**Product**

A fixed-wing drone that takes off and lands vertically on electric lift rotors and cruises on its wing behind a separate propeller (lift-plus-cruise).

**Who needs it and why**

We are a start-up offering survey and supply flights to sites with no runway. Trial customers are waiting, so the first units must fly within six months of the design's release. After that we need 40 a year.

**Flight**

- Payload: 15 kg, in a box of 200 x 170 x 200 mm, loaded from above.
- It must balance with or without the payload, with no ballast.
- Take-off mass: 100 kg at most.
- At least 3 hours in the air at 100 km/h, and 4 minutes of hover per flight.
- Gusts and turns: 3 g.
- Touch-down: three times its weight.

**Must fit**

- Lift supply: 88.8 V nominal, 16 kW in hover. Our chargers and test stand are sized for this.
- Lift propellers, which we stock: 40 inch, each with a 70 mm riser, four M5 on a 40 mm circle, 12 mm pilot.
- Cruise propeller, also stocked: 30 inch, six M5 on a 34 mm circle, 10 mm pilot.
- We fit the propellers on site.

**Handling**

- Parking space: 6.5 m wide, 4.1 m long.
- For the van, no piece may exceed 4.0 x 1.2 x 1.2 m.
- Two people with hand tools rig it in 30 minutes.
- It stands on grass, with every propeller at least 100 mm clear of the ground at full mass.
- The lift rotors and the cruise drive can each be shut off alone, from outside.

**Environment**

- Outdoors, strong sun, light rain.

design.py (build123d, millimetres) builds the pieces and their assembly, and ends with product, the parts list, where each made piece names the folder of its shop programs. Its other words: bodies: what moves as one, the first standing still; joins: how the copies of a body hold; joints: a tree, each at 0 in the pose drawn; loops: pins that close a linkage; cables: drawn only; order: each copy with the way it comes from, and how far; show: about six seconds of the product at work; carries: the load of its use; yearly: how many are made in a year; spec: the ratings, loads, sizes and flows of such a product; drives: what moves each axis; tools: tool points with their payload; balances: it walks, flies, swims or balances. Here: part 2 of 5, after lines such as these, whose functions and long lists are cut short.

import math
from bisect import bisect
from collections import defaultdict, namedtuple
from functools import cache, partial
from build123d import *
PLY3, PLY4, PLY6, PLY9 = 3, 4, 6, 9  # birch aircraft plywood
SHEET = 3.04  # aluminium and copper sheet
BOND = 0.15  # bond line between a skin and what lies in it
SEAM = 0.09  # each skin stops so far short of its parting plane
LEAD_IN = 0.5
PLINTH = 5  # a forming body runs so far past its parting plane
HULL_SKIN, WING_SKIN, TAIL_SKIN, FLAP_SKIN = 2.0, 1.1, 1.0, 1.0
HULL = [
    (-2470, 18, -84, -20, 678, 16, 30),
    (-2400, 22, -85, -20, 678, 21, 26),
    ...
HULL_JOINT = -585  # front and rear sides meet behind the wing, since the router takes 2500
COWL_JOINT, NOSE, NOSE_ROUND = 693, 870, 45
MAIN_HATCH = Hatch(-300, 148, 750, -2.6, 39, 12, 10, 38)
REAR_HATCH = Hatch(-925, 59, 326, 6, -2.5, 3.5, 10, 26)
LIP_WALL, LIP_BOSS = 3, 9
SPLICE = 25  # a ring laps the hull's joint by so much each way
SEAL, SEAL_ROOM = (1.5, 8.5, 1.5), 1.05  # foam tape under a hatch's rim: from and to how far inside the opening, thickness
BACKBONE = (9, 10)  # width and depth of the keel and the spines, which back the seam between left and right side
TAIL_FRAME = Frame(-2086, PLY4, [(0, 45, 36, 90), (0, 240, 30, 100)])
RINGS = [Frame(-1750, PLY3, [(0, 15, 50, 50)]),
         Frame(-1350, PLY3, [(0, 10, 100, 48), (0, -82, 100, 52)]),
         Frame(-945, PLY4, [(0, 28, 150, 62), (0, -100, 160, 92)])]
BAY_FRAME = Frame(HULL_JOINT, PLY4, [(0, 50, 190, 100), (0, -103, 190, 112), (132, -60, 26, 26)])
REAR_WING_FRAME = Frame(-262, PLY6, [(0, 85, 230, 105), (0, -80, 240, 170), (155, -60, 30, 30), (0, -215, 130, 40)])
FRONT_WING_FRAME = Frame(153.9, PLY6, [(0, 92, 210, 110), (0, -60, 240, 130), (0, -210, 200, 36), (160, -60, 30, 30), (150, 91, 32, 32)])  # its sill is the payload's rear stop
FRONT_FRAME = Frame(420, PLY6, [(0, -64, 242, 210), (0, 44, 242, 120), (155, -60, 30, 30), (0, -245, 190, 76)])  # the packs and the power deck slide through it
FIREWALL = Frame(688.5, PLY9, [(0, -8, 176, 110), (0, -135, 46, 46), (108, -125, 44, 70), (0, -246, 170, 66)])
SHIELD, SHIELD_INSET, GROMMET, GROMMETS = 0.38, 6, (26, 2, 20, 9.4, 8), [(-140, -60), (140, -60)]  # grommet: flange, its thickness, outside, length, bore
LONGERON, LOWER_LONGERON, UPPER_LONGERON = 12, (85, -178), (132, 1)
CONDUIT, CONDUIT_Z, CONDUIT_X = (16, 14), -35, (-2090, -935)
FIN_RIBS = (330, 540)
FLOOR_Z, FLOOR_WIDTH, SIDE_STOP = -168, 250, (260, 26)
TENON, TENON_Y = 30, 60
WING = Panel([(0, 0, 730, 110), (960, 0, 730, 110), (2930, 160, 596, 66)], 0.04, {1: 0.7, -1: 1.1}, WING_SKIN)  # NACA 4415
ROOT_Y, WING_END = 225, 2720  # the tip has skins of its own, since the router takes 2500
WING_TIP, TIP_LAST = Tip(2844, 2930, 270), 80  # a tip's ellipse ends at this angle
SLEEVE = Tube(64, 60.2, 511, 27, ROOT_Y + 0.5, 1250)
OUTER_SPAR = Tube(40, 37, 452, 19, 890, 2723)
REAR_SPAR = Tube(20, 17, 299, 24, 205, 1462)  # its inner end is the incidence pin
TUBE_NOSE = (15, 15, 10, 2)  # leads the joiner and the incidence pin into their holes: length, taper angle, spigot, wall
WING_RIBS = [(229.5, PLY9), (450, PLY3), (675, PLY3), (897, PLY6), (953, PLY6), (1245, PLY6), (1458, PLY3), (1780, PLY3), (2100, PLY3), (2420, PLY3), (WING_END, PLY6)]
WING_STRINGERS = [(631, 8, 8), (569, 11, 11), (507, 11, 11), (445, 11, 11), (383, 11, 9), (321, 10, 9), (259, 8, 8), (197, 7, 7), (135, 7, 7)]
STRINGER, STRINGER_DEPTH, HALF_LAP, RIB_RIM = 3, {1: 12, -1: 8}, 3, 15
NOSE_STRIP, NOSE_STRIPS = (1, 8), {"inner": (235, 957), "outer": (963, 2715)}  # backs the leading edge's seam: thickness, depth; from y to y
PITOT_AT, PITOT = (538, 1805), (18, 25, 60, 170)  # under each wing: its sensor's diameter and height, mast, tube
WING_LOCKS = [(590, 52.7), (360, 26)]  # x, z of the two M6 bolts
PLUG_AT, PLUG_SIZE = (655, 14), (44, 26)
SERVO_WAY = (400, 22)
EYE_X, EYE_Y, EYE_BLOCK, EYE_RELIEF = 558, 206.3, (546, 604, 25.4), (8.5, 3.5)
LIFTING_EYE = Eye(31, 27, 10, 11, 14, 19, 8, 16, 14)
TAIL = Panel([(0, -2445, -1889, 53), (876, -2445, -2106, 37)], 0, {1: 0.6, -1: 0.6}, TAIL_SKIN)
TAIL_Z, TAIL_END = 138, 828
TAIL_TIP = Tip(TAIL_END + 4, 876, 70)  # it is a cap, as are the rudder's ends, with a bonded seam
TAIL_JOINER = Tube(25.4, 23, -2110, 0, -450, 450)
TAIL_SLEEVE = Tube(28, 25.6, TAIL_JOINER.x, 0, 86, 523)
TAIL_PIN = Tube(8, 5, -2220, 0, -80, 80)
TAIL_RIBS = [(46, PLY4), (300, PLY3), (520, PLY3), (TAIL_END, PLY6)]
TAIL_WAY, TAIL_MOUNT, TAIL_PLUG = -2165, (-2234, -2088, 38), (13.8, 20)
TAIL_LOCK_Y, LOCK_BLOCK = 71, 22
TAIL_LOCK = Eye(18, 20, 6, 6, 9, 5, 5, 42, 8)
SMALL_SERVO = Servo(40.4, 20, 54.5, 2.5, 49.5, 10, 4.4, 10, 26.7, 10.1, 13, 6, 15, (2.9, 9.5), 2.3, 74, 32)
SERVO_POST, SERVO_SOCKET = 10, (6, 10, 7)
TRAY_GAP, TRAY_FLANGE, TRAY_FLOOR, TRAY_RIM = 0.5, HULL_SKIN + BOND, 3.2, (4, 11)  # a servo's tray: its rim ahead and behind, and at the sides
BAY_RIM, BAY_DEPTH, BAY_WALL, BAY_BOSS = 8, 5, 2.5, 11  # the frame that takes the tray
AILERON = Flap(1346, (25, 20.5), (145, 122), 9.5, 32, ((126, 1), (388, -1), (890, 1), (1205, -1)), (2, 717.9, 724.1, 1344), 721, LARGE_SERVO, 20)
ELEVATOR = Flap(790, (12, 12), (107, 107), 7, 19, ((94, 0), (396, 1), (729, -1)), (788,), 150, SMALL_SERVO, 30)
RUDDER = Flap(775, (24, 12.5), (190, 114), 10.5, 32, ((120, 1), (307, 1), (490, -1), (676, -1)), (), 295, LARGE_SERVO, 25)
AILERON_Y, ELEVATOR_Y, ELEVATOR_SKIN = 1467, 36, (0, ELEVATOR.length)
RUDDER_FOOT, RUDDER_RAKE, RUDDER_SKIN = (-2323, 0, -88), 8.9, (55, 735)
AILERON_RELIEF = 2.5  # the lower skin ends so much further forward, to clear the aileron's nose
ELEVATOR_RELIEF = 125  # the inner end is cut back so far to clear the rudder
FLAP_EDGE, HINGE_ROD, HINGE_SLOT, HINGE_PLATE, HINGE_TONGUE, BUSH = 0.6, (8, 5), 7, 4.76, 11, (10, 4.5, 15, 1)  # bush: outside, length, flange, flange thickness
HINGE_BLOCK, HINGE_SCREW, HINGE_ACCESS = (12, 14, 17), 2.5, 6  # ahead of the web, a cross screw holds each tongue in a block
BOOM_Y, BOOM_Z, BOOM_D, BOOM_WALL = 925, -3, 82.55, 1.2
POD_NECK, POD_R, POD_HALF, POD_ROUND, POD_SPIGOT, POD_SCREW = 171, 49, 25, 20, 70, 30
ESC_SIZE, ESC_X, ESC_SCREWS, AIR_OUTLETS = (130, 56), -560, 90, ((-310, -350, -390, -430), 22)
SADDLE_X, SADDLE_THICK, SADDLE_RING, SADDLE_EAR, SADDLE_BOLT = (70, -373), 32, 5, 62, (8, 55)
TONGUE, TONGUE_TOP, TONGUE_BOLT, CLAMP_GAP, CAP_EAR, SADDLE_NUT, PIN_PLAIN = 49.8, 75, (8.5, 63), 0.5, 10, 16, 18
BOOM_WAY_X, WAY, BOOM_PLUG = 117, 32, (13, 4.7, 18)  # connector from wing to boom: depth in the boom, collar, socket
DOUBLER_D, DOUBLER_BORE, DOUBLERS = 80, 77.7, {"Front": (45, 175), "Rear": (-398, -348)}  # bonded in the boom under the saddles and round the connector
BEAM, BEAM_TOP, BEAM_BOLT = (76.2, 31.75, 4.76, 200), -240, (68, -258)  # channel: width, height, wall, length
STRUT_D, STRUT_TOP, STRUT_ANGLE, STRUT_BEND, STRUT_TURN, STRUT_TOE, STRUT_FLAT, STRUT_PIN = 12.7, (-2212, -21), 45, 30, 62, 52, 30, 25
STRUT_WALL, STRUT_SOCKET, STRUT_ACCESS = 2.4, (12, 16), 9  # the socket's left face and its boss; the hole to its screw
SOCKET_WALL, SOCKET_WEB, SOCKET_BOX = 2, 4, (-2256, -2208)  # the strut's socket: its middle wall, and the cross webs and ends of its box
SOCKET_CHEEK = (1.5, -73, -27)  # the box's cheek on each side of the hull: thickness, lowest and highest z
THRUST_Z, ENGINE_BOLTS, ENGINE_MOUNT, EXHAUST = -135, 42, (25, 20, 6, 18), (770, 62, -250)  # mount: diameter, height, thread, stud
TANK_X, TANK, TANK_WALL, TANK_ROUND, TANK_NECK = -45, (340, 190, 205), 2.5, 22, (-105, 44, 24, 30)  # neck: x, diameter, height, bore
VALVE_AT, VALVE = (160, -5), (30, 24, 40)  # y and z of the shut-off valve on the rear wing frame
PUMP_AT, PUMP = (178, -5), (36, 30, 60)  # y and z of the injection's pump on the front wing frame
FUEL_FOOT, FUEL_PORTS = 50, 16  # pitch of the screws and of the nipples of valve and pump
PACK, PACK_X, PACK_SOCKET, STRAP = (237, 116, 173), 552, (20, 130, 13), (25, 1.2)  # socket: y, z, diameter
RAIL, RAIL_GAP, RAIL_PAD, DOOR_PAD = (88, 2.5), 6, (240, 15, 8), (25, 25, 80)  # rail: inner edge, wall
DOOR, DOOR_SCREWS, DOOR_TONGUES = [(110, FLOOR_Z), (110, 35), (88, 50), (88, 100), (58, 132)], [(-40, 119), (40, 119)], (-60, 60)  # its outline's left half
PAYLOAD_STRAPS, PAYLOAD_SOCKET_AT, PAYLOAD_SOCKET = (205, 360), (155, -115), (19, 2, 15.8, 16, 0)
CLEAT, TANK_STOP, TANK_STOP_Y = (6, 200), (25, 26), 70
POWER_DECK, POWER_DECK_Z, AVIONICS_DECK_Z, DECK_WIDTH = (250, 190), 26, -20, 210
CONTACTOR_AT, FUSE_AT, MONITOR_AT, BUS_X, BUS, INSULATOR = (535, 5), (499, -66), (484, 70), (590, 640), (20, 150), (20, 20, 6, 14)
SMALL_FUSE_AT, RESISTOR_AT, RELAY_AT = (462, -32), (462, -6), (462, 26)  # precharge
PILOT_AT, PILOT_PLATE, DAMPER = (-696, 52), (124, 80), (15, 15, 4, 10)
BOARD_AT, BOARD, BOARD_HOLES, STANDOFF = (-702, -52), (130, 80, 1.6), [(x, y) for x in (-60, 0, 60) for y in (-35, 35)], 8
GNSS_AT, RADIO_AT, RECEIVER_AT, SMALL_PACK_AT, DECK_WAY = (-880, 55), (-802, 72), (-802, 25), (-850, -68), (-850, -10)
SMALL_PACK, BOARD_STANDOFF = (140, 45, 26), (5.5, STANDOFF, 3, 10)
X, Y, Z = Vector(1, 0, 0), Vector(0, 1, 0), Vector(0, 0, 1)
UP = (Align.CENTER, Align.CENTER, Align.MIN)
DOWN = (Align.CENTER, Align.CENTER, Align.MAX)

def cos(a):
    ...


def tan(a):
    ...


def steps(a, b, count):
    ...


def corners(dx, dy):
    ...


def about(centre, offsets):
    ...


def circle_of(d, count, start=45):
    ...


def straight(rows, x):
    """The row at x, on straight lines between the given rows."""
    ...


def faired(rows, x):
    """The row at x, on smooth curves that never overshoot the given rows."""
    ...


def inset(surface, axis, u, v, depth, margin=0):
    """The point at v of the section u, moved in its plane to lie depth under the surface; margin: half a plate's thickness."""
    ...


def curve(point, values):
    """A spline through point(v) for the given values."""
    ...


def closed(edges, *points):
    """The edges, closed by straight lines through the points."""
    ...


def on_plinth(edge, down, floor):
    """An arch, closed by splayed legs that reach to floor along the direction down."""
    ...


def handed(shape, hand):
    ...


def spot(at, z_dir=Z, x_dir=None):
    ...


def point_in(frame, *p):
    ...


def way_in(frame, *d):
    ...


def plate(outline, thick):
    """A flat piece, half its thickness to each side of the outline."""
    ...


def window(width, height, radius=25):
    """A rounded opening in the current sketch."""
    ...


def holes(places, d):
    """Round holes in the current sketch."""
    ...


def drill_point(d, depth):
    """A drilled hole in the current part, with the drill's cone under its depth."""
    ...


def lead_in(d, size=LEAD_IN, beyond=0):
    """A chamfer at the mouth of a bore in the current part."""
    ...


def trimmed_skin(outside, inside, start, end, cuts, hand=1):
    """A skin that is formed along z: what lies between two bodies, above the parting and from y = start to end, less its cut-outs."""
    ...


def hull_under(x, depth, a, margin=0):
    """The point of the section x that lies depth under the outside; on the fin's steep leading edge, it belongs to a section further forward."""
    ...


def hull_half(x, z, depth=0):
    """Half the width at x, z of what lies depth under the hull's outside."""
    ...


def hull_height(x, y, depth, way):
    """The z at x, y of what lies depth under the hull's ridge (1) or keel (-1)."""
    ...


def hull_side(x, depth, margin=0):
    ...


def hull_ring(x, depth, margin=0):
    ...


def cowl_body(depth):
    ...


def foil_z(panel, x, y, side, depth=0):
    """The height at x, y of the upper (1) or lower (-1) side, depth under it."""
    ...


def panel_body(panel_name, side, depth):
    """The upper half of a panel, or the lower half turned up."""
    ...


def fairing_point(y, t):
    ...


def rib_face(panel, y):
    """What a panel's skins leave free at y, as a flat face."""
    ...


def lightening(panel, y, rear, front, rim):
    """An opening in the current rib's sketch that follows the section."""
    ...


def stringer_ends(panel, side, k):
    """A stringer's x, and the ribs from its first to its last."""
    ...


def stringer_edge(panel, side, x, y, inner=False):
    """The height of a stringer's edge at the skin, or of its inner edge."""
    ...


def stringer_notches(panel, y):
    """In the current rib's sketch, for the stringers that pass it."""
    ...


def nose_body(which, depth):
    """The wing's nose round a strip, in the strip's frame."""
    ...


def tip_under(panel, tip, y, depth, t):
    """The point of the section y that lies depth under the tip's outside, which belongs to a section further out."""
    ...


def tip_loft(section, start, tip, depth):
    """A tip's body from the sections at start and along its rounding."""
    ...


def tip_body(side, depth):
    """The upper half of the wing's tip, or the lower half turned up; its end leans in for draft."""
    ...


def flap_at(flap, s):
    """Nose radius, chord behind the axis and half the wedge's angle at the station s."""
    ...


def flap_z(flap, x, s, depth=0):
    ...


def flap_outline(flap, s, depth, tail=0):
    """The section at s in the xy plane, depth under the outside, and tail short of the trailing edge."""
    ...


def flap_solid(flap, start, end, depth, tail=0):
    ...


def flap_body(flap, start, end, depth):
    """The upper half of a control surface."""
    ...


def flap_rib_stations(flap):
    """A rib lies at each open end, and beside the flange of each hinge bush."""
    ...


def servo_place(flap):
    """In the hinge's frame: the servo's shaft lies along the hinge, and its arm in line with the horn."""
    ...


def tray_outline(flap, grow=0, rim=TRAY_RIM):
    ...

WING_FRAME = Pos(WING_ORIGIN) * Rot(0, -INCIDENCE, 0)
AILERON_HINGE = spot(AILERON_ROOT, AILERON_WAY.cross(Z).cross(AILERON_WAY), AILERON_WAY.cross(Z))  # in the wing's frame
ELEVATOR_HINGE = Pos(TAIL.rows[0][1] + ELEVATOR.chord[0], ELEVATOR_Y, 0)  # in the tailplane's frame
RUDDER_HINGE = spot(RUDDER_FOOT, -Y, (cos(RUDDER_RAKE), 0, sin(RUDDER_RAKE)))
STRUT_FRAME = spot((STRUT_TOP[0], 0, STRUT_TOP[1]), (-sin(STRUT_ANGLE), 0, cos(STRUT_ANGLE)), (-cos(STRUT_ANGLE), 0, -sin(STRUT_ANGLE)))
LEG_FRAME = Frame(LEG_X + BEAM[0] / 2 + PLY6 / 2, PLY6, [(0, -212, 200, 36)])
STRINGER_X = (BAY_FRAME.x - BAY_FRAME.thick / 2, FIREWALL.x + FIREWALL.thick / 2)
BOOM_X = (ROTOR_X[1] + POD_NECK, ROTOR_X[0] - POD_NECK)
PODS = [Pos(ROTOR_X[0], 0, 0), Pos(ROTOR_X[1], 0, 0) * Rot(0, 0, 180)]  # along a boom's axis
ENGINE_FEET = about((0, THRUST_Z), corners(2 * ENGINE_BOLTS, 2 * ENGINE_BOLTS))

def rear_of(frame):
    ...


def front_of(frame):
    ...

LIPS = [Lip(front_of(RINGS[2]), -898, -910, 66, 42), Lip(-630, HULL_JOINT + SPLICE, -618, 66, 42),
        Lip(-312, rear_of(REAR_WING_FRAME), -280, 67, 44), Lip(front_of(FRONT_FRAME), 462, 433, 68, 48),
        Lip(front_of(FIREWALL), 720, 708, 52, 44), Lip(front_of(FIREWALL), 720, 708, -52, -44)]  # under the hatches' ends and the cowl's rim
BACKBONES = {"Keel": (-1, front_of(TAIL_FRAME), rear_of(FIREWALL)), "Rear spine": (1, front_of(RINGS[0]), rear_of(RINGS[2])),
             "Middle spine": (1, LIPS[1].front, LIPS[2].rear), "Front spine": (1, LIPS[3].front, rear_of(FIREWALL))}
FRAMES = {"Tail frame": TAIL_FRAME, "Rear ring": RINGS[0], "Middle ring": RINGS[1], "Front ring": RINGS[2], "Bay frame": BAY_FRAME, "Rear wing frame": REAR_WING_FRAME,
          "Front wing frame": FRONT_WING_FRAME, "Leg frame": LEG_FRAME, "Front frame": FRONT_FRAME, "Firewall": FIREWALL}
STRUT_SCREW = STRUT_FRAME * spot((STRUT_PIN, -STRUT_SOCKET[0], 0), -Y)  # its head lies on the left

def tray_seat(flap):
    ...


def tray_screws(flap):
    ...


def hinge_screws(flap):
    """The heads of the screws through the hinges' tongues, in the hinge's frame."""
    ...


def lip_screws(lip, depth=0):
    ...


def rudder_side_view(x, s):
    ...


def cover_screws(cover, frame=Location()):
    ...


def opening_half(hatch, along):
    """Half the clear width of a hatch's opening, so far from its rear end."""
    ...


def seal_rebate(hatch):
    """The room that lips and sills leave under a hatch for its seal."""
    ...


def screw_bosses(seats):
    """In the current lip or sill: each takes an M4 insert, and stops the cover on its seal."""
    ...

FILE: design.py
def cowl_cuts():
    """The crankshaft's hole and two cooling inlets, as seen from the front."""
    with BuildSketch() as cuts:
        with Locations((0, THRUST_Z)):
            Circle(30)
            with Locations((-66, 0), (66, 0)):
                RectangleRounded(54, 90, 20)
    return cuts.sketch


def cowl_vents():
    """Outlets for the cooling air, two of them round the exhaust stacks."""
    return [spot((x, y, faired(HULL, x)[1] + abs(y) / 6), -Z) for x, side in (EXHAUST[:2], (EXHAUST[0] + 56, 54)) for y in (-side, 0, side)]


def make_cowl():
    with BuildPart() as cowl:
        add(cowl_body(0))
        split(bisect_by=Plane.YZ.offset(COWL_JOINT + SEAM))
        add(cowl_body(HULL_SKIN), mode=Mode.SUBTRACT)
        extrude(Plane.YZ.offset(NOSE) * cowl_cuts(), 100, mode=Mode.SUBTRACT)
        with Locations(*cover_screws("cowl")):
            Cylinder(4.5 / 2, 12, mode=Mode.SUBTRACT)
        with Locations(*cowl_vents()):
            Cylinder(24, 44, mode=Mode.SUBTRACT)
    return cowl.part


def lining(rear, front, angles):
    """A band that is bonded inside the hull, over the angles of its section."""
    def section(x):
        outer, inner = [curve(partial(hull_under, x, HULL_SKIN + BOND + d), angles) for d in (0, LIP_WALL)]
        return Wire([outer, Edge.make_line(outer @ 1, inner @ 1), inner, Edge.make_line(inner @ 0, outer @ 0)])

    return Solid.make_loft([section(rear), section(front)], ruled=True)


def make_lip(k):
    """An arch under a cover's edge, with two bosses for M4 inserts. The rear hatch's front lip reaches on across the hull's joint."""
    lip, rebates = LIPS[k], [seal_rebate(hatch) for hatch in (REAR_HATCH, REAR_HATCH, MAIN_HATCH, MAIN_HATCH)[k:k + 1]]
    with BuildPart() as arch:
        add(lining(lip.rear, lip.front, steps(lip.reach, 180 - lip.reach, 10) if lip.reach > 0 else steps(-180 - lip.reach, lip.reach, 10)))
        for rebate in rebates:
            add(rebate, mode=Mode.SUBTRACT)
        screw_bosses(lip_screws(lip))
    return arch.part


def make_splice(hand):
    """From the keel up to the lip, it laps the front and rear sides."""
    with BuildPart() as band:
        add(lining(HULL_JOINT - SPLICE, HULL_JOINT + SPLICE, steps(-90, LIPS[1].reach - 0.2, 16)))
        split(bisect_by=Plane.XZ.offset(-BACKBONE[0] / 2 - BOND), keep=Keep.BOTTOM)
    return handed(band.part, hand)


def backbone_edge(way, x, inner=False):
    fillet_room = 0.4 * (way > 0 and x < RINGS[0].x + 90)  # where the fin's fillet begins
    return hull_height(x, BACKBONE[0] / 2, HULL_SKIN + BOND + fillet_room, way) - way * BACKBONE[1] * inner


def make_backbone(name):
    """The keel or a spine, as seen from the side. Its notches set the frames' stations."""
    way, rear, front = BACKBONES[name]
    outer, inner = [[Vector(x, backbone_edge(way, x, edge)) for x in steps(rear, front, math.ceil((front - rear) / (20 if way > 0 else 60)))] for edge in (False, True)]
    with BuildSketch() as outline:
        add(Face(Wire([Edge.make_spline(outer), Edge.make_line(outer[-1], inner[-1]), Edge.make_spline(inner[::-1]), Edge.make_line(inner[0], outer[0])])))
        for frame in FRAMES.values():
            if rear < frame.x < front and frame is not BAY_FRAME:
                with Locations((frame.x, backbone_edge(way, frame.x, True))):
                    Rectangle(frame.thick + 0.2, 2 * HALF_LAP, mode=Mode.SUBTRACT)
    return plate(outline.sketch, BACKBONE[0])


VALVE_SCREWS, PUMP_SCREWS = [about(at, [(0, -FUEL_FOOT / 2), (0, FUEL_FOOT / 2)]) for at in (VALVE_AT, PUMP_AT)]
DOOR_NUT = (15, 1.2, 6.5, 5.5, 5)


def frame_outline(frame):
    def section(depth):
        return Plane.YZ.offset(frame.x).to_local_coords(Face(hull_ring(frame.x, depth, frame.thick / 2)))

    with BuildSketch() as outline:
        add(section(HULL_SKIN + BOND + (LIP_WALL + BOND / 3) * (frame is BAY_FRAME)))
        if frame in (REAR_WING_FRAME, FRONT_WING_FRAME, FRONT_FRAME):  # room for the main hatch's seal
            with BuildSketch(mode=Mode.SUBTRACT):
                Rectangle(2 * opening_half(MAIN_HATCH, frame.x - MAIN_HATCH.rear) + 4, 300, align=(Align.CENTER, Align.MIN))
                add(section(HULL_SKIN + SEAL_ROOM), mode=Mode.SUBTRACT)
        for way, rear, front in BACKBONES.values():
            if rear < frame.x < front:
                with Locations((0, backbone_edge(way, frame.x, True) + way * (15 + (-0.4 if frame is BAY_FRAME else HALF_LAP - 0.1)))):
                    Rectangle(BACKBONE[0] + 0.2, 30, mode=Mode.SUBTRACT)
        if frame in (REAR_WING_FRAME, FRONT_WING_FRAME):  # ears reach through the fairings to the root ribs
            x = point_in(WING_FRAME.inverse(), frame.x, 0, 90).X
            low, high = [point_in(WING_FRAME, x, 0, foil_z(WING, x, ROOT_Y, side, 5)).Z for side in (-1, 1)]
            with Locations((0, (low + high) / 2)):
                Rectangle(2 * (ROOT_Y - PLY6), high - low)
        for y, z, width, height in frame.windows:
            with Locations(*{(y, z), (-y, z)}):
                window(width, height, 25 if frame is not FRONT_FRAME else 45 if z > 0 else 8)
        if frame.x >= BAY_FRAME.x:
            with Locations(*[(way * y, z) for y, z in (LOWER_LONGERON, UPPER_LONGERON) for way in (-1, 1)]):
                Rectangle(LONGERON + 0.2, LONGERON + 0.2, mode=Mode.SUBTRACT)
        else:
            holes([(0, CONDUIT_Z)], CONDUIT[0] + 0.2)
        if frame in (RINGS[2], BAY_FRAME):
            with Locations(*[(y, AVIONICS_DECK_Z - PLY4 / 2) for y in (-TENON_Y, TENON_Y)]):
                Rectangle(TENON + 0.2, PLY4 + 0.2, mode=Mode.SUBTRACT)
        if frame is REAR_WING_FRAME:
            holes(VALVE_SCREWS, 4.5)
        if frame is FRONT_WING_FRAME:
            holes(PUMP_SCREWS, 4.5)
            holes([PAYLOAD_SOCKET_AT], PAYLOAD_SOCKET[2] + 0.2)
        if frame is FRONT_FRAME:
            holes(DOOR_SCREWS, DOOR_NUT[2] + 0.3)
        if frame in (FRONT_WING_FRAME, LEG_FRAME):
            holes([(-BEAM_BOLT[0], BEAM_BOLT[1]), BEAM_BOLT], 6.6)
        if frame is FIREWALL:
            holes(ENGINE_FEET, 6.6)
            holes(GROMMETS, GROMMET[2])
        if frame in (LEG_FRAME, TAIL_FRAME):  # these end under the floor and under the fin's rib
            with Locations((0, FLOOR_Z - PLY4 if frame is LEG_FRAME else FIN_RIBS[0] - PLY3 / 2)):
                Rectangle(600, 600, align=(Align.CENTER, Align.MIN), mode=Mode.SUBTRACT)
    return outline.sketch


def make_frame(frame):
    return plate(frame_outline(frame), frame.thick)


def make_fire_shield():
    """Faces the firewall, and closes its windows."""
    with BuildSketch() as outline:
        add(Plane.YZ.offset(front_of(FIREWALL)).to_local_coords(Face(hull_ring(front_of(FIREWALL), SHIELD_INSET))))
        holes(ENGINE_FEET, ENGINE_MOUNT[0] + 1)
        holes(GROMMETS, GROMMET[2] + 0.2)
    return plate(outline.sketch, SHIELD)


def make_longeron():
    with BuildPart() as strip:
        Box(STRINGER_X[1] - STRINGER_X[0], LONGERON, LONGERON)
    return strip.part


FLOORS = [(REAR_WING_FRAME, FRONT_WING_FRAME), (FRONT_WING_FRAME, FRONT_FRAME), (FRONT_FRAME, FIREWALL)]  # tank, payload, batteries


def make_floor(k):
    rear, front = front_of(FLOORS[k][0]), min(rear_of(FLOORS[k][1]), PACK_X + PACK[0] / 2 + CLEAT[0])
    with BuildSketch() as outline:
        with Locations(((rear + front) / 2, 0)):
            Rectangle(front - rear, FLOOR_WIDTH if k else TANK[1])
            with GridLocations((front - rear) / 3.2, 70, 3, 2):
                window((front - rear) / 3.2 - 24, 50, 14)
        if FLOORS[k][1] is FRONT_FRAME:
            with Locations(*[(front, y) for y in DOOR_TONGUES]):
                Rectangle(2 * PLY6 + 0.6, TENON + 1, mode=Mode.SUBTRACT)
    return plate(outline.sketch, PLY4)


def make_stop(size, thick):
    """Keeps the packs, the payload or the tank from sliding on their floor."""
    with BuildSketch() as outline:
        Rectangle(*size)
    return plate(outline.sketch, thick)


def make_door():
    """It holds the packs and the power deck in, and shuts their leads off from the payload. Its tongues drop into the floor."""
    with BuildSketch() as outline:
        Polygon(*DOOR, *[(-y, z) for y, z in DOOR[::-1]], align=None)
        fillet(outline.vertices().filter_by_position(Axis.Y, 0, 200), 8)
        with Locations(*[(y, FLOOR_Z) for y in DOOR_TONGUES]):
            RectangleRounded(TENON, 2 * PLY4, 1.5)
        holes(DOOR_SCREWS, 5.5)
    return plate(outline.sketch, PLY6)


def make_deck_rail(hand):
    """On an upper longeron, between the front frame and the firewall: the power deck slides in its groove, and a pack under its foot."""
    (inner, wall), (y, z), edge = RAIL, UPPER_LONGERON, POWER_DECK[1] / 2 + 0.3
    foot, seat, top, start = FLOOR_Z + PACK[2] + RAIL_GAP, z + LONGERON / 2, POWER_DECK_Z + 0.3, front_of(FRONT_FRAME)
    with BuildPart() as rail:
        with BuildSketch(Plane.YZ.offset(start)):
            Polygon((inner, foot), (y - 9, foot), (y - LONGERON / 2, seat), (y + LONGERON / 2, seat), (y + LONGERON / 2, seat + wall), (y - 5, seat + wall), (y - 8, foot + wall),
                    (edge + wall, foot + wall), (edge + wall, top + wall), (inner, top + wall), (inner, top - PLY4 - 0.3 - wall), (edge, top - PLY4 - 0.3 - wall),
                    (edge, foot + wall), (inner, foot + wall), align=None)
        extrude(amount=rear_of(FIREWALL) - start)
        with BuildSketch(Plane.XZ.offset(-edge)):
            end, low = rear_of(FRONT_FRAME) + POWER_DECK[0] + 0.5, POWER_DECK_Z - PLY4
            Polygon((start, low - 1), (start + 4, low), (end, low), (end, top), (start + 4, top), (start, top + 1), align=None)
        extrude(amount=edge - inner, mode=Mode.SUBTRACT)
    return handed(rail.part, hand)


def deck_outline(rear, front):
    """A deck between two frames, with two tenons in each."""
    with BuildSketch() as outline:
        with Locations(((front_of(rear) + rear_of(front)) / 2, 0)):
            Rectangle(rear_of(front) - front_of(rear), DECK_WIDTH)
        with Locations(*[((rear_of(rear) + front_of(front)) / 2, y) for y in (-TENON_Y, TENON_Y)]):
            Rectangle(front_of(front) - rear_of(rear), TENON)
    return outline.sketch


Footed = namedtuple("Footed", "at turn size pitch studs")  # a unit on the power deck: how far apart its screws and its terminals are
POWER_UNITS = {"Contactor": Footed(CONTACTOR_AT, 90, (58, 58, 60), 70, 28), "Main fuse": Footed(FUSE_AT, 0, (84, 34, 30), 104, 50),
               "Power monitor": Footed(MONITOR_AT, 0, (44, 28, 24), 56, 24), "Precharge fuse": Footed(SMALL_FUSE_AT, 0, (30, 14, 14), 42, 20),
               "Precharge resistor": Footed(RESISTOR_AT, 0, (50, 16, 16), 62, 30), "Precharge relay": Footed(RELAY_AT, 0, (30, 24, 28), 42, 14)}
POWER_SCREWS = [at for unit in POWER_UNITS.values() for at in about(unit.at, circle_of(unit.pitch, 2, unit.turn))]
INSULATORS = [(x, y) for x in BUS_X for y in (-25, 25)]
DAMPERS = about(PILOT_AT, corners(PILOT_PLATE[0] - 18, PILOT_PLATE[1] - 18))
STANDOFFS = about(BOARD_AT, BOARD_HOLES)


def make_power_deck():
    """It slides out into the payload bay with its leads on; the packs' leads rise through its two notches."""
    with BuildSketch() as outline:
        with Locations((rear_of(FRONT_FRAME) + 0.2 + POWER_DECK[0] / 2, 0)):
            RectangleRounded(*POWER_DECK, 3)
        with Locations(*[(rear_of(FRONT_FRAME), way * (PACK[1] / 2 + PACK_SOCKET[0])) for way in (-1, 1)]):
            RectangleRounded(40, 14, 5, mode=Mode.SUBTRACT)
        holes(POWER_SCREWS, 4.5)
        holes(INSULATORS, 6.6)
    return plate(outline.sketch, PLY4)


def make_avionics_deck():
    with BuildSketch() as outline:
        add(deck_outline(RINGS[2], BAY_FRAME))
        holes(DAMPERS, 4.5)
        holes(STANDOFFS, 3.4)
        with Locations(DECK_WAY):
            window(60, 22)
        with Locations(*about(SMALL_PACK_AT, [(0, way * (SMALL_PACK[1] / 2 + 2)) for way in (-1, 1)])):
            Rectangle(STRAP[0] + 2, 4, mode=Mode.SUBTRACT)
    return plate(outline.sketch, PLY4)


def fin_outline(stations):
    """A plate across the fin. Stations: the place along the plate, and the points (x, z) of its two faces there."""
    left = [Vector(along, min(hull_half(x, z, HULL_SKIN + BOND) for x, z in faces)) for along, faces in stations]
    right = [Vector(p.X, -p.Y) for p in left]
    return Face(Wire([Edge.make_spline(right), Edge.make_line(right[-1], left[-1]), Edge.make_spline(left[::-1]), Edge.make_line(left[0], right[0])]))


def slotted_web(outline, flap):
    """A web with a slot for each hinge's tongue."""
    with BuildSketch() as web:
        add(outline)
        with Locations(*[(s, 0) for s, _ in flap.hinges]):
            Rectangle(HINGE_PLATE + 0.2, HINGE_TONGUE + 0.2, mode=Mode.SUBTRACT)
    return plate(web.sketch, PLY4)


def make_fin_post():
    """The web that carries the rudder's hinges and servo."""
    return slotted_web(fin_outline([(s, [rudder_side_view(RUDDER.web + d, s) for d in (0, PLY4)]) for s in steps(40, 730, 18)]), RUDDER)


def make_fin_rib(k):
    z = FIN_RIBS[k]
    rear = RUDDER_FOOT[0] + (RUDDER.web + PLY4) / cos(RUDDER_RAKE) - (z - PLY3 / 2 - RUDDER_FOOT[2]) * tan(RUDDER_RAKE)
    front, = straight([(r[4], r[0]) for r in HULL[10:3:-1]], z + 25)
    with BuildSketch() as outline:
        add(fin_outline([(x, [(x, z - PLY3 / 2), (x, z + PLY3 / 2)]) for x in steps(rear, front, 12)]))
        with Locations((rear + 0.4 * (front - rear), 0)):
            window(0.5 * (front - rear), 20)
    return plate(outline.sketch, PLY3)


def make_tail_mount():
    """A block between the fin's sides that carries the tailplane's joiner and pin."""
    rear, front, height = TAIL_MOUNT
    bores = ((TAIL_JOINER.x, TAIL_JOINER.d + 0.3), (TAIL_PIN.x, TAIL_PIN.d + 0.2), (TAIL_WAY, 14))
    with BuildPart() as mount:
        loft([Pos(0, 0, z) * fin_outline([(x, [(x, TAIL_Z + z)]) for x in steps(rear, front, 5)]) for z in (-height / 2, height / 2)], ruled=True)
        with BuildSketch():
            with Locations((TAIL_WAY - 4, 0)):
                RectangleRounded(76, 52, 8)
        extrude(amount=height, both=True, mode=Mode.SUBTRACT)
        with BuildSketch(Plane.XZ):
            for x, d in bores:
                with Locations((x, 0)):
                    Circle(d / 2)
        extrude(amount=60, both=True, mode=Mode.SUBTRACT)
        for x, d in bores[:2]:
            with Locations(spot((x, hull_half(x, TAIL_Z, HULL_SKIN + BOND), 0), Y)):
                lead_in(d, 1.5, 2)
    return mount.part


def make_strut_socket():
    """A beam along the keel, from the tail frame to the fin post, bored for the strut. A box round the bore ties it to the hull's sides."""
    front, post, (thick, low, high) = rear_of(TAIL_FRAME), RUDDER.web + PLY4, SOCKET_CHEEK
    with BuildSketch() as profile:
        Polygon((front, -78), (front, -50), (-2170, -50), (-2205, -4), rudder_side_view(post, 80), rudder_side_view(post, 6), align=None)
    with BuildSketch() as pockets:
        add(profile.sketch)
        offset(amount=-5, kind=Kind.INTERSECTION)
        with Locations(STRUT_TOP):
            Rectangle(400, STRUT_D + 10, rotation=STRUT_ANGLE, mode=Mode.SUBTRACT)
    with BuildPart() as box:
        for web, depth, mode in ((0, 0, Mode.ADD), (SOCKET_WEB, thick, Mode.SUBTRACT)):
            loft([Face(on_plinth(hull_side(x, HULL_SKIN + BOND + depth), -Y, PLINTH)) for x in (SOCKET_BOX[0] + web, SOCKET_BOX[1] - web)], mode=mode)
        with Locations((STRUT_TOP[0], 0, low)):
            Box(200, 50, high - low, align=(Align.CENTER, Align.MIN, Align.MIN), mode=Mode.INTERSECT)
        with Locations(STRUT_SCREW):
            Hole(STRUT_ACCESS / 2 + 3)
        mirror(about=Plane.XZ)
    with BuildPart() as socket:
        extrude(Plane.XZ * profile.sketch, STRUT_SOCKET[0], both=True)
        for way in (-1, 1):
            extrude(Plane.XZ.offset(-SOCKET_WALL / 2 * way) * pockets.sketch, STRUT_SOCKET[0], dir=Y * way, mode=Mode.SUBTRACT)
        add(box.part)
        with Locations(STRUT_FRAME * Rot(0, 90, 0)):
            Cylinder(STRUT_D / 2 + 0.1, 150, align=UP, mode=Mode.SUBTRACT)
        with Locations(STRUT_SCREW * Pos(0, 0, -sum(STRUT_SOCKET))):
            Cylinder(6, STRUT_SOCKET[1] - STRUT_D / 2 - 1, align=UP)
            Cylinder(5 / 2, 8, align=UP, mode=Mode.SUBTRACT)
            Cylinder(4.2 / 2, 40, align=UP, mode=Mode.SUBTRACT)
    return socket.part


def root_openings():
    """In the current sketch of a rib at the wing's joint: for the connector, and for lightness. The web between joiner and pin stays whole."""
    with Locations(PLUG_AT):
        window(PLUG_SIZE[0] + 0.2, PLUG_SIZE[1] + 0.2, 4)
    lightening(WING, ROOT_Y, 110, 245, RIB_RIM)


def make_fairing_rib():
    """Closes the root fairing, and takes the wing's joiner, pin, bolts and socket."""
    def point(t):
        p = inset(fairing_point, -Y, ROOT_Y, t, HULL_SKIN + BOND)
        return Vector(p.X, p.Z)

    with BuildSketch() as outline:
        add(Face(closed([curve(point, steps(-0.99, 0.99, 24))])))
        holes([(SLEEVE.x, SLEEVE.z)], SLEEVE.d + 0.2)
        holes([(REAR_SPAR.x, REAR_SPAR.z)], REAR_SPAR.d + 0.3)
        holes(WING_LOCKS, 6.6)
        root_openings()
    return plate(outline.sketch, PLY6)


def make_eye_block():
    rear, front, side = EYE_BLOCK
    with BuildPart() as block:
        with Locations(((rear + front) / 2, 0, 0)):
            Box(front - rear, side, side)
        with Locations((EYE_X, 0, side / 2)):
            drill_point(*EYE_RELIEF)
            Hole(LIFTING_EYE.thread / 2)
        with Locations(spot((WING_LOCKS[0][0], 0, 0), Y)):
            Hole(6.6 / 2)
    return block.part


def make_eye(eye):
    """A turned screw with a flat, pierced head; its collar stands on z = 0."""
    r, low = eye.width / 2, eye.collar_length
    with BuildPart() as screw:
        with BuildSketch(Plane.XZ):
            Polygon(*eye_profile(eye), (0, low + eye.height), (0, -eye.shank), align=None)
        revolve(axis=Axis.Z)
        with Locations(*[(0, way * (eye.thick + r) / 2, low - 0.5) for way in (-1, 1)]):
            Box(eye.width + 2, r, eye.height + 2, align=UP, mode=Mode.SUBTRACT)
        with Locations(spot((0, 0, low + eye.height / 2), Y)):
            Hole(eye.hole / 2)
    return screw.part


def eye_profile(eye):
    """Radius and height, from the screw's tip to the top of its head."""
    r, low, d, bevel = eye.width / 2, eye.collar_length, eye.thread / 2, eye.width / 8
    return [(d - 0.8, -eye.shank), (d, 0.8 - eye.shank), (d, 0), (eye.collar / 2, 0), (eye.collar / 2, low), (r - 1, low), (r, low + 1), (r, low + eye.height - bevel), (r - bevel, low + eye.height)]


# ================================================================ Wing and tailplane

def plan(frame, x, s):
    p = point_in(frame, x, s, 0)
    return p.X, p.Y


def wing_of(x, z):
    """The wing's x and z of a place in the craft's frame."""
    p = point_in(WING_FRAME.inverse(), x, 0, z)
    return p.X, p.Z


def tray_opening(flap, hinge):
    """The opening for a servo's tray in a lower skin."""
    return Pos(plan(hinge, 0, 0)) * Rot(0, 0, -math.degrees(math.asin(way_in(hinge, 0, 1, 0).X))) * tray_outline(flap, TRAY_GAP)


def wing_cuts(side):
    """What is routed from a wing skin: the strip behind the trailing edge, the aileron's bay and the openings."""
    ends = (-2.5, AILERON.length + 2.5)
    bay = [plan(AILERON_HINGE, AILERON.seam + AILERON_RELIEF * (side < 0), s) for s in ends]
    edge = [(straight(WING.rows, y)[0], y) for y in (ROOT_Y - 30, WING.rows[1][0], *(plan(AILERON_HINGE, -c, s)[1] for c, s in zip(AILERON.chord, ends)), WING_TIP.end + 30)]
    with BuildSketch() as cuts:
        Polygon((-30, ROOT_Y - 30), *edge[:3], *bay, *edge[3:], (-30, WING_TIP.end + 30), align=None)
        fillet([cuts.vertices().sort_by_distance(corner)[0] for corner in bay], 3.5)
        if side > 0:
            with Locations((wing_of(SADDLE_X[1], 95)[0], BOOM_Y)):
                Circle(7)  # the boom's pin screw is reached here
        else:
            with Locations(*[(wing_of(x, 44)[0], BOOM_Y) for x in SADDLE_X]):
                RectangleRounded(SADDLE_THICK + 5, TONGUE + 10, 4)
            with Locations((wing_of(BOOM_WAY_X, 47)[0], BOOM_Y)):
                Circle(WAY / 2)
            add(tray_opening(AILERON, AILERON_HINGE))
            with Locations(*[tuple((AILERON_HINGE * screw).position)[:2] for screw in hinge_screws(AILERON)]):
                Circle(HINGE_ACCESS / 2)
            with Locations(PITOT_AT):
                Circle(PITOT[0] / 2 + 0.25)
    return cuts.sketch


def make_wing_skin(side, hand, start=ROOT_Y + 0.3, end=WING_END - SEAM):
    """The lower skin (side -1) lies turned up, as it is formed."""
    return trimmed_skin(panel_body("wing", side, 0), panel_body("wing", side, WING_SKIN), start, end, wing_cuts(side), hand)


def web_front(flap, hinge, y):
    """The x at which a rib at y meets the hinge web."""
    a, b = point_in(hinge, flap.web + PLY4, 0, 0), point_in(hinge, flap.web + PLY4, flap.length, 0)
    return a.X + (b.X - a.X) * (y - a.Y) / (b.Y - a.Y)

def make_wing_rib(k):
    y, thick = WING_RIBS[k]
    small, at_boom = y + thick / 2 * (y < WING_END), abs(y - BOOM_Y) < TONGUE
    nose = straight(WING.rows, small)[1]
    with BuildSketch() as outline:
        add(rib_face(WING, y + thick / 2))
        stringer_notches(WING, y)
        if 0 < k < len(WING_RIBS) - 1:
            with Locations((nose - NOSE_STRIP[1] - 0.5, 0)):
                Rectangle(20, 100, align=(Align.MIN, Align.CENTER), mode=Mode.SUBTRACT)
        if y > AILERON_Y:
            rear = web_front(AILERON, AILERON_HINGE, y + thick / 2)
            with Locations((rear, 0)):
                Rectangle(600, 200, align=(Align.MAX, Align.CENTER), mode=Mode.SUBTRACT)
            lightening(WING, small, rear + 18, SERVO_WAY[0] - 20, RIB_RIM)
        elif at_boom:  # the web between the rear saddle and the rear spar stays whole
            lightening(WING, small, REAR_SPAR.x + 25, SERVO_WAY[0] - 28, RIB_RIM + 2)
        elif k:
            lightening(WING, small, 170, REAR_SPAR.x - 25, RIB_RIM)
            lightening(WING, small, REAR_SPAR.x + 25, SERVO_WAY[0] - 18, RIB_RIM)
        if y > 1000:
            lightening(WING, small, (WING_STRINGERS[1][0] + RIB_RIM) if y < SLEEVE.end else OUTER_SPAR.x + 38, nose - 45, RIB_RIM)
        elif k:
            holes([PLUG_AT], WAY + 2)
            if not at_boom:
                lightening(WING, y, SERVO_WAY[0] + 18, SLEEVE.x - 46, RIB_RIM)
                lightening(WING, y, SLEEVE.x + 46, PLUG_AT[0] - 32, RIB_RIM)
        for tube in (SLEEVE, OUTER_SPAR, REAR_SPAR):
            if tube.start < y < tube.end + thick:
                holes([(tube.x, tube.z)], tube.d + 0.2)
        if k:
            holes([SERVO_WAY], 14)
        else:
            holes(WING_LOCKS, 8)
            root_openings()
        if at_boom:
            holes([wing_of(x + way * TONGUE_BOLT[0], BOOM_Z + TONGUE_BOLT[1]) for x in SADDLE_X for way in (-1, 1)], 6.6)
    return plate(outline.sketch, thick)


def make_stringer(panel, side, k):
    """It stands on edge under the skin: x runs along the span, y up."""
    x, ((first, first_thick), *passed, (last, last_thick)) = stringer_ends(panel, side, k)
    start, end = first + first_thick / 2, last - last_thick / 2
    kink = max(start, panel.rows[-2][0])

    def edge(inner):
        points = [Vector(y, stringer_edge(panel, side, x, y, inner)) for y in steps(kink, end, 6)]
        return ([Edge.make_line((start, points[0].Y), points[0])] if kink > start else []) + [Edge.make_spline(points)]

    outer, inner = edge(False), edge(True)
    with BuildSketch() as outline:
        add(Face(Wire([*outer, Edge.make_line(outer[-1] @ 1, inner[-1] @ 1), *inner[::-1], Edge.make_line(inner[0] @ 0, outer[0] @ 0)])))
        for y, thick in passed:
            with Locations((y, stringer_edge(panel, side, x, y, True))):
                Rectangle(thick + 0.2, 2 * HALF_LAP, mode=Mode.SUBTRACT)
    return plate(outline.sketch, STRINGER)


def make_nose_strip(which, hand):
    half = (NOSE_STRIPS[which][1] - NOSE_STRIPS[which][0]) / 2
    return trimmed_skin(nose_body(which, 0), nose_body(which, NOSE_STRIP[0]), -half, half, None, hand)


def make_tube_nose(tube):
    """A hollow cone, whose spigot is bonded into the tube's end at z = 0."""
    length, angle, spigot, wall = TUBE_NOSE
    r, plug = tube.d / 2 - 0.1, tube.bore / 2 - 0.1
    tip = r - length * tan(angle)
    with BuildPart() as nose:
        with BuildSketch(Plane.XZ):
            Polygon((plug - wall, -spigot), (plug - LEAD_IN, -spigot), (plug, LEAD_IN - spigot), (plug, 0), (r, 0), (tip, length), (tip - wall, length), (plug - wall, 0), align=None)
        revolve(axis=Axis.Z)
    return nose.part


def hinge_web(panel, flap, hinge, start, end):
    """The web ahead of a control surface: x runs along the hinge, y up."""
    def edge(side):
        places = [(s, point_in(hinge, flap.web, s, 0)) for s in steps(start, end, 6)]
        return [Vector(s, side * min(side * foil_z(panel, p.X + d, p.Y, side, panel.skin + BOND) for d in (0, PLY4)) - p.Z) for s, p in places]

    low, high = edge(-1), edge(1)
    return slotted_web(Face(Wire([Edge.make_spline(low), Edge.make_line(low[-1], high[-1]), Edge.make_spline(high[::-1]), Edge.make_line(high[0], low[0])])), flap)


def make_aileron_web():
    return hinge_web(WING, AILERON, AILERON_HINGE, -4, 1260)


def make_elevator_web():
    return hinge_web(TAIL, ELEVATOR, ELEVATOR_HINGE, TAIL_RIBS[0][0] - PLY4 / 2 - ELEVATOR_Y, TAIL_END - 1 - ELEVATOR_Y)


def make_joiner_stop():
    with BuildSketch() as disc:
        Circle(SLEEVE.bore / 2 - 0.1)
        Circle(18, mode=Mode.SUBTRACT)
    return plate(disc.sketch, PLY6)


def make_tip_skin(side, hand):
    return trimmed_skin(tip_body(side, 0), tip_body(side, WING_SKIN), WING_END + SEAM, WING_TIP.end + 5, wing_cuts(side), hand)


def tail_cuts(side):
    """What is routed from a tailplane skin: the elevator's bay, the fin's outline and the openings."""
    rear, front = ELEVATOR_HINGE.position.X + ELEVATOR.seam, TAIL.rows[0][2]
    root = [(x, max(hull_half(x, TAIL_Z + dz) for dz in (-27, 0)) + 0.5) for x in steps(front + 10, rear, 6)]
    with BuildSketch() as cuts:
        Polygon((-2480, 0), (front + 10, 0), *root, (rear, TAIL_END + 20), (-2480, TAIL_END + 20), align=None)
        if side > 0:
            with Locations((TAIL_JOINER.x, TAIL_LOCK_Y)):
                Circle(TAIL_LOCK.collar / 2 + 0.5)
        else:
            add(tray_opening(ELEVATOR, ELEVATOR_HINGE))
            with Locations(*[tuple((ELEVATOR_HINGE * screw).position)[:2] for screw in hinge_screws(ELEVATOR)]):
                Circle(HINGE_ACCESS / 2)
    return cuts.sketch


def make_tail_skin(side, hand):
    return trimmed_skin(panel_body("tail", side, 0), panel_body("tail", side, TAIL_SKIN), 20, TAIL_END - SEAM, tail_cuts(side), hand)


def make_tail_rib(k):
    y, thick = TAIL_RIBS[k]
    with BuildSketch() as outline:
        add(rib_face(TAIL, y + thick / 2))
        stringer_notches(TAIL, y)
        with Locations((web_front(ELEVATOR, ELEVATOR_HINGE, y), 0)):
            Rectangle(300, 100, align=(Align.MAX, Align.CENTER), mode=Mode.SUBTRACT)
        if k == 0:
            holes([(TAIL_JOINER.x, 0)], TAIL_JOINER.d + 0.4)
            holes([(TAIL_PIN.x, 0)], TAIL_PIN.d + 0.4)
            holes([(TAIL_WAY, 0)], 14)
        else:
            lightening(TAIL, y, -2290, -2145 - 20 * (y > TAIL_SLEEVE.end), 10)
        if TAIL_SLEEVE.start < y < TAIL_SLEEVE.end:
            holes([(TAIL_SLEEVE.x, 0)], TAIL_SLEEVE.d + 0.2)
        if k < 2:
            lightening(TAIL, y, TAIL_JOINER.x + 32, straight(TAIL.rows, y)[1] - 45, 10)
    return plate(outline.sketch, thick)


def make_tail_tip():
    def section(depth, reach, y):
        return closed([curve(partial(tip_under, TAIL, TAIL_TIP, y, depth), steps(-reach, reach, 20))])

    with BuildPart() as tip:
        add(tip_loft(partial(section, 0, 1), TAIL_END + SEAM, TAIL_TIP, 0))
        add(tip_loft(partial(section, TAIL_SKIN, 0.96), TAIL_END - 2, TAIL_TIP, 5), mode=Mode.SUBTRACT)
    return tip.part


def make_lock_block():
    """Behind the tailplane's root rib: it takes the joiner, the sleeve's end and the lock screw's insert."""
    start, end = TAIL_RIBS[0][0] + PLY4 / 2, TAIL_SLEEVE.start + 10
    with BuildPart() as block:
        with BuildSketch(Plane.XZ.offset(-start)):
            RectangleRounded(36, 2 * LOCK_BLOCK, 8)
            Circle(TAIL_JOINER.d / 2 + 0.15, mode=Mode.SUBTRACT)
        extrude(amount=start - end)
        with Locations(spot((0, TAIL_SLEEVE.start, 0), Y)):
            Cylinder(TAIL_SLEEVE.d / 2 + 0.1, 20, align=UP, mode=Mode.SUBTRACT)
        for y, way, d in ((start, -Y, TAIL_JOINER.d + 0.3), (end, Y, TAIL_SLEEVE.d + 0.2)):
            with Locations(spot((0, y, 0), way)):
                lead_in(d, 1)
        with Locations((0, TAIL_LOCK_Y, 0)):
            Cylinder(5.4 / 2, 40, align=UP, mode=Mode.SUBTRACT)
            Cylinder(6 / 2, 40, align=DOWN, mode=Mode.SUBTRACT)
    return block.part


def make_tail_joiner():
    with BuildPart() as tube:
        with BuildSketch(Plane.XZ):
            Circle(TAIL_JOINER.d / 2)
            Circle(TAIL_JOINER.bore / 2, mode=Mode.SUBTRACT)
        extrude(amount=TAIL_JOINER.end, both=True)
        with Locations((0, -TAIL_LOCK_Y, 0), (0, TAIL_LOCK_Y, 0)):
            Hole(5.3 / 2)
    return tube.part


# ================================================================ Control surfaces

AILERON_SKINS = {"inner": (0, AILERON.horn - SHEET / 2 - BOND), "outer": (AILERON.horn + SHEET / 2 + BOND, AILERON.length)}
HORN_ROOT = (-30, -7)  # where a horn's ear leaves its surface


def flap_cuts(flap, start, end, horn=False):
    """What is routed from a control surface's skin: the strip behind its trailing edge, and the slots for hinges and horn."""
    edge = [(-flap_at(flap, s)[1], s) for s in (start - 15, end + 15)]
    if flap is ELEVATOR:
        edge = [(0, -15), (0, 0), (-flap.chord[0], ELEVATOR_RELIEF), edge[1]]
    with BuildSketch() as cuts:
        Polygon(*edge, (-230, end + 15), (-230, start - 15), align=None)
        with Locations(*[(20, s) for s, _ in flap.hinges if start < s < end]):
            SlotOverall(2 * (20 + 10), HINGE_SLOT)
        if horn:
            with Locations(((HORN_ROOT[0] + 5) / 2, flap.horn)):
                SlotOverall(11 - HORN_ROOT[0], 5.5)
    return cuts.sketch


def make_flap_skin(flap, span, hand, horn=False):
    return trimmed_skin(flap_body(flap, *span, 0), flap_body(flap, *span, FLAP_SKIN), *span, flap_cuts(flap, *span, horn), hand)


def make_flap_rib(flap, k):
    with BuildSketch() as outline:
        add(Face(flap_outline(flap, flap_rib_stations(flap)[k] + PLY3 / 2, FLAP_SKIN + BOND, 22)))
        holes([(0, 0)], HINGE_ROD[0] + 0.2)
    return plate(outline.sketch, PLY3)


def make_elevator_end():
    """Closes the elevator's slanted inner end."""
    slant = math.hypot(ELEVATOR.chord[0], ELEVATOR_RELIEF) / ELEVATOR.chord[0]
    ends = [(x * slant, flap_z(ELEVATOR, x, 0, FLAP_SKIN + BOND)) for x in (-85, -8)]
    with BuildSketch() as outline:
        Polygon(*[(x, -z) for x, z in ends], *ends[::-1], align=None)
    return plate(outline.sketch, PLY3)


def make_horn(flap):
    """A rib with an ear for the pushrod. The aileron's lies flush between its two sections, and joins them."""
    flush = flap is AILERON
    with BuildSketch() as outline:
        add(Face(flap_outline(flap, flap.horn + SHEET / 2, 0 if flush else FLAP_SKIN + BOND, 8 if flush else 22)))
        Polygon((HORN_ROOT[0], 0), (HORN_ROOT[0], -flap_z(flap, HORN_ROOT[0], flap.horn) - 2), (-3, -flap.servo.arm - 3), (4, 2 - flap.servo.arm),
                (HORN_ROOT[1], -flap_z(flap, HORN_ROOT[1], flap.horn) - 1), (HORN_ROOT[1], 0), align=None)
        with Locations((0, -flap.servo.arm)):
            Circle(5)
        holes([(0, 0)], HINGE_ROD[0] + 0.2)
        holes([(0, -flap.servo.arm)], 3.1)
    return plate(outline.sketch, SHEET)


def make_rudder_cap(top):
    """Rounds the rudder's end off, level with the fin's top or the keel; its spigot is bonded into the skins."""
    way, joint = (1, RUDDER_SKIN[1] + BOND) if top else (-1, RUDDER_SKIN[0] - BOND)
    level, half = (HULL[0][4], RUDDER.nose[1] + 2.5) if top else (RUDDER_FOOT[2], RUDDER.nose[0] + 1)

    def body(depth):
        with BuildPart(mode=Mode.PRIVATE) as end:
            add(flap_solid(RUDDER, joint - way * 4 * depth, joint + way * 80, depth, 16 * depth))
            with BuildSketch(Plane(RUDDER_HINGE.inverse() * Plane.YZ.location)):
                with Locations((0, level - way * 30)):
                    Ellipse(half - depth, 30 - depth)
                    with Locations((0, -way * 75)):
                        Rectangle(2 * (half - depth), 150)
            extrude(amount=-3000, mode=Mode.INTERSECT)
        return end.part

    with BuildPart() as cap:
        add(body(0))
        add(flap_solid(RUDDER, joint + way, joint - way * 10, FLAP_SKIN + BOND, 26))
        add(body(3), mode=Mode.SUBTRACT)
    return cap.part


def bracket_outline(flap):
    """An eye for the hinge bush, shoulders that bear on the web, and a tongue that passes through it."""
    with BuildSketch() as outline:
        Circle(8)
        Rectangle(flap.web + PLY4 + HINGE_BLOCK[0], HINGE_TONGUE, align=(Align.MIN, Align.CENTER))
        chamfer(outline.vertices().group_by(Axis.X)[-1], 1.5)
        with Locations((flap.web - 1.5, 0)):
            Rectangle(3, 20)
    return outline.sketch


def make_hinge_bracket(flap):
    with BuildPart() as bracket:
        extrude(bracket_outline(flap), HINGE_PLATE / 2, both=True)
        Hole(BUSH[0] / 2)
        with Locations((0, 0, HINGE_PLATE / 2)):
            lead_in(BUSH[0])
        with Locations(spot((flap.web + PLY4 + HINGE_BLOCK[0] / 2, 0, 0), Y)):
            Hole(HINGE_SCREW / 2)
    return bracket.part


def make_hinge_block():
    """Its back is bonded to the web at x = 0."""
    with BuildPart() as block:
        Box(*HINGE_BLOCK, align=(Align.MIN, Align.CENTER, Align.CENTER))
        Box(40, HINGE_PLATE + 0.3, HINGE_TONGUE + 0.2, mode=Mode.SUBTRACT)
        with Locations((HINGE_BLOCK[0] / 2, 0, 0)):
            Hole(HINGE_SCREW / 2 + 0.1)
    return block.part


def servo_screws(servo):
    return about((servo.axis - servo.length / 2, 0), corners(servo.hx, servo.hy))


def layer(flap, outline, low, high):
    """What lies over an outline, between two depths under the skin at a servo."""
    seat = Plane(tray_seat(flap))
    return Solid.extrude(Pos(0, 0, -80) * outline.face(), Z * 160).split(seat.offset(low), Keep.TOP).split(seat.offset(high), Keep.BOTTOM)


def make_servo_tray(flap, hand):
    """A flush cover that carries its servo in a yoke, so that both come out together."""
    servo = flap.servo
    with BuildPart() as tray:
        with BuildSketch(Plane(servo_place(flap))):
            with Locations((servo.axis - servo.length / 2, servo.width / 2)):
                Rectangle(servo.ears + 4, 80, align=(Align.CENTER, Align.MAX))
                Rectangle(servo.length + 0.5, 2 * servo.width + 0.5, mode=Mode.SUBTRACT)
            holes(servo_screws(servo), servo.pilot)
        extrude(amount=-SERVO_POST)
        split(bisect_by=Plane(tray_seat(flap)).offset(TRAY_FLANGE))
        add(layer(flap, tray_outline(flap), 0, TRAY_FLANGE))
        add(layer(flap, tray_outline(flap, -0.3, (0, 0)), TRAY_FLANGE, TRAY_FLOOR))
        with BuildSketch():
            with Locations((servo.reach, flap.horn)):
                SlotOverall(1.35 * servo.arm, 8)
        extrude(amount=-80, mode=Mode.SUBTRACT)
        with Locations(*tray_screws(flap)):
            Cylinder(3.3 / 2, 8, mode=Mode.SUBTRACT)
    return handed(tray.part, hand)


def make_servo_bay(flap, hand):
    """A rebated frame inside the skin; its foot and two cheeks take the pushrod's force to the hinge web."""
    wall, outline = {AILERON: WING_SKIN, ELEVATOR: TAIL_SKIN, RUDDER: HULL_SKIN}[flap] + BOND, tray_outline(flap, BAY_RIM)
    box, web, top = outline.bounding_box(), flap.web + PLY4, 0.4 * flap.servo.width
    with BuildSketch() as between:
        with Locations((web + BAY_WALL, box.center().Y)):
            Rectangle(200, box.size.Y - 2 * BAY_WALL, align=(Align.MIN, Align.CENTER))
    with BuildPart() as bay:
        with BuildSketch(Plane.XZ.offset(-box.center().Y)):
            nose = point_in(tray_seat(flap), box.size.X / 2, 0, BAY_DEPTH + 1).Z
            Polygon((web, -80), (box.max.X, -80), (box.max.X, nose), (web + 2 * BAY_WALL, top), (web, top), align=None)
        extrude(amount=box.size.Y / 2, both=True)
        split(bisect_by=Plane(tray_seat(flap)).offset(wall))
        add(layer(flap, between.sketch, BAY_DEPTH, 70), mode=Mode.SUBTRACT)
        with Locations(*[screw * Pos(0, 0, -BAY_DEPTH + 0.5) for screw in tray_screws(flap)]):
            Cylinder(4, BAY_BOSS - BAY_DEPTH, align=DOWN)
            Cylinder(SMALL_SERVO.pilot / 2, 2 * BAY_BOSS, mode=Mode.SUBTRACT)
        if wall < TRAY_FLANGE:
            add(layer(flap, tray_outline(flap, TRAY_GAP), 0, TRAY_FLANGE), mode=Mode.SUBTRACT)
        extrude(tray_outline(flap, 0, (0, 0)), 80, both=True, mode=Mode.SUBTRACT)
        for screw in hinge_screws(flap):
            if box.min.Y < screw.position.Y < box.max.Y:  # room for a hinge's block, and a way to its screw
                with Locations(screw):
                    Box(HINGE_BLOCK[0] + 2, HINGE_BLOCK[1] + 0.5, 40, align=DOWN, mode=Mode.SUBTRACT)
                    Cylinder(HINGE_ACCESS / 2, 40, align=UP, mode=Mode.SUBTRACT)
    return handed(bay.part, hand)


# ================================================================ Booms and lift units

def boom_holes():
    """x, the side (1 above, -1 below) and the diameter."""
    pods = [(point_in(pod, -POD_NECK - POD_SCREW, 0, 0).X, side, 5.5) for pod in PODS for side in (1, -1)]
    controllers = [(point_in(pod, ESC_X + way * ESC_SCREWS / 2, 0, 0).X, -1, 4.5) for pod in PODS for way in (1, -1)]
    outlets = [(point_in(pod, x, 0, 0).X, -1, AIR_OUTLETS[1]) for pod in PODS for x in AIR_OUTLETS[0]]
    return [*pods, *controllers, *outlets, (SADDLE_X[1], 1, 6.2), (BOOM_WAY_X, 1, WAY)]


def make_boom():
    with BuildPart() as boom:
        with BuildSketch(Plane.YZ.offset(BOOM_X[0])):
            Circle(BOOM_D / 2)
            Circle(BOOM_D / 2 - BOOM_WALL, mode=Mode.SUBTRACT)
        extrude(amount=BOOM_X[1] - BOOM_X[0])
        for x, side, d in boom_holes():
            with Locations(spot((x, 0, 0), Z * side)):
                Cylinder(d / 2, BOOM_D, align=UP, mode=Mode.SUBTRACT)
    return boom.part


def doubler_hole(which):
    """How far the boom's hole lies from the doubler's rear end, and its diameter."""
    rear, front = DOUBLERS[which]
    return next((x - rear, d) for x, _, d in boom_holes() if rear < x < front)


def make_doubler(which):
    """A sleeve along z; its hole points to +x."""
    (rear, front), (z, d) = DOUBLERS[which], doubler_hole(which)
    with BuildPart() as sleeve:
        Cylinder(DOUBLER_D / 2, front - rear, align=UP)
        chamfer(sleeve.edges().filter_by(GeomType.CIRCLE), LEAD_IN)
        Hole(DOUBLER_BORE / 2)
        with Locations(spot((0, 0, z), X)):
            Cylinder(d / 2, BOOM_D, align=UP, mode=Mode.SUBTRACT)
    return sleeve.part


def clamp_outline(ear, tongue):
    """Half a clamp round the boom, with its ears."""
    with BuildSketch() as outline:
        Circle(BOOM_D / 2 + SADDLE_RING)
        Rectangle(2 * SADDLE_EAR, 2 * (ear + CLAMP_GAP))
        if tongue:
            Rectangle(TONGUE, TONGUE_TOP, align=(Align.CENTER, Align.MIN))
        with Locations((0, CLAMP_GAP)):
            Rectangle(200, 200, align=(Align.CENTER, Align.MAX), mode=Mode.SUBTRACT)
        fillet([v for v in outline.vertices() if v.Y > 1 and abs(math.hypot(v.X, v.Y) - BOOM_D / 2 - SADDLE_RING) < 0.01], 6.5)
        Circle(BOOM_D / 2, mode=Mode.SUBTRACT)
    return outline.sketch
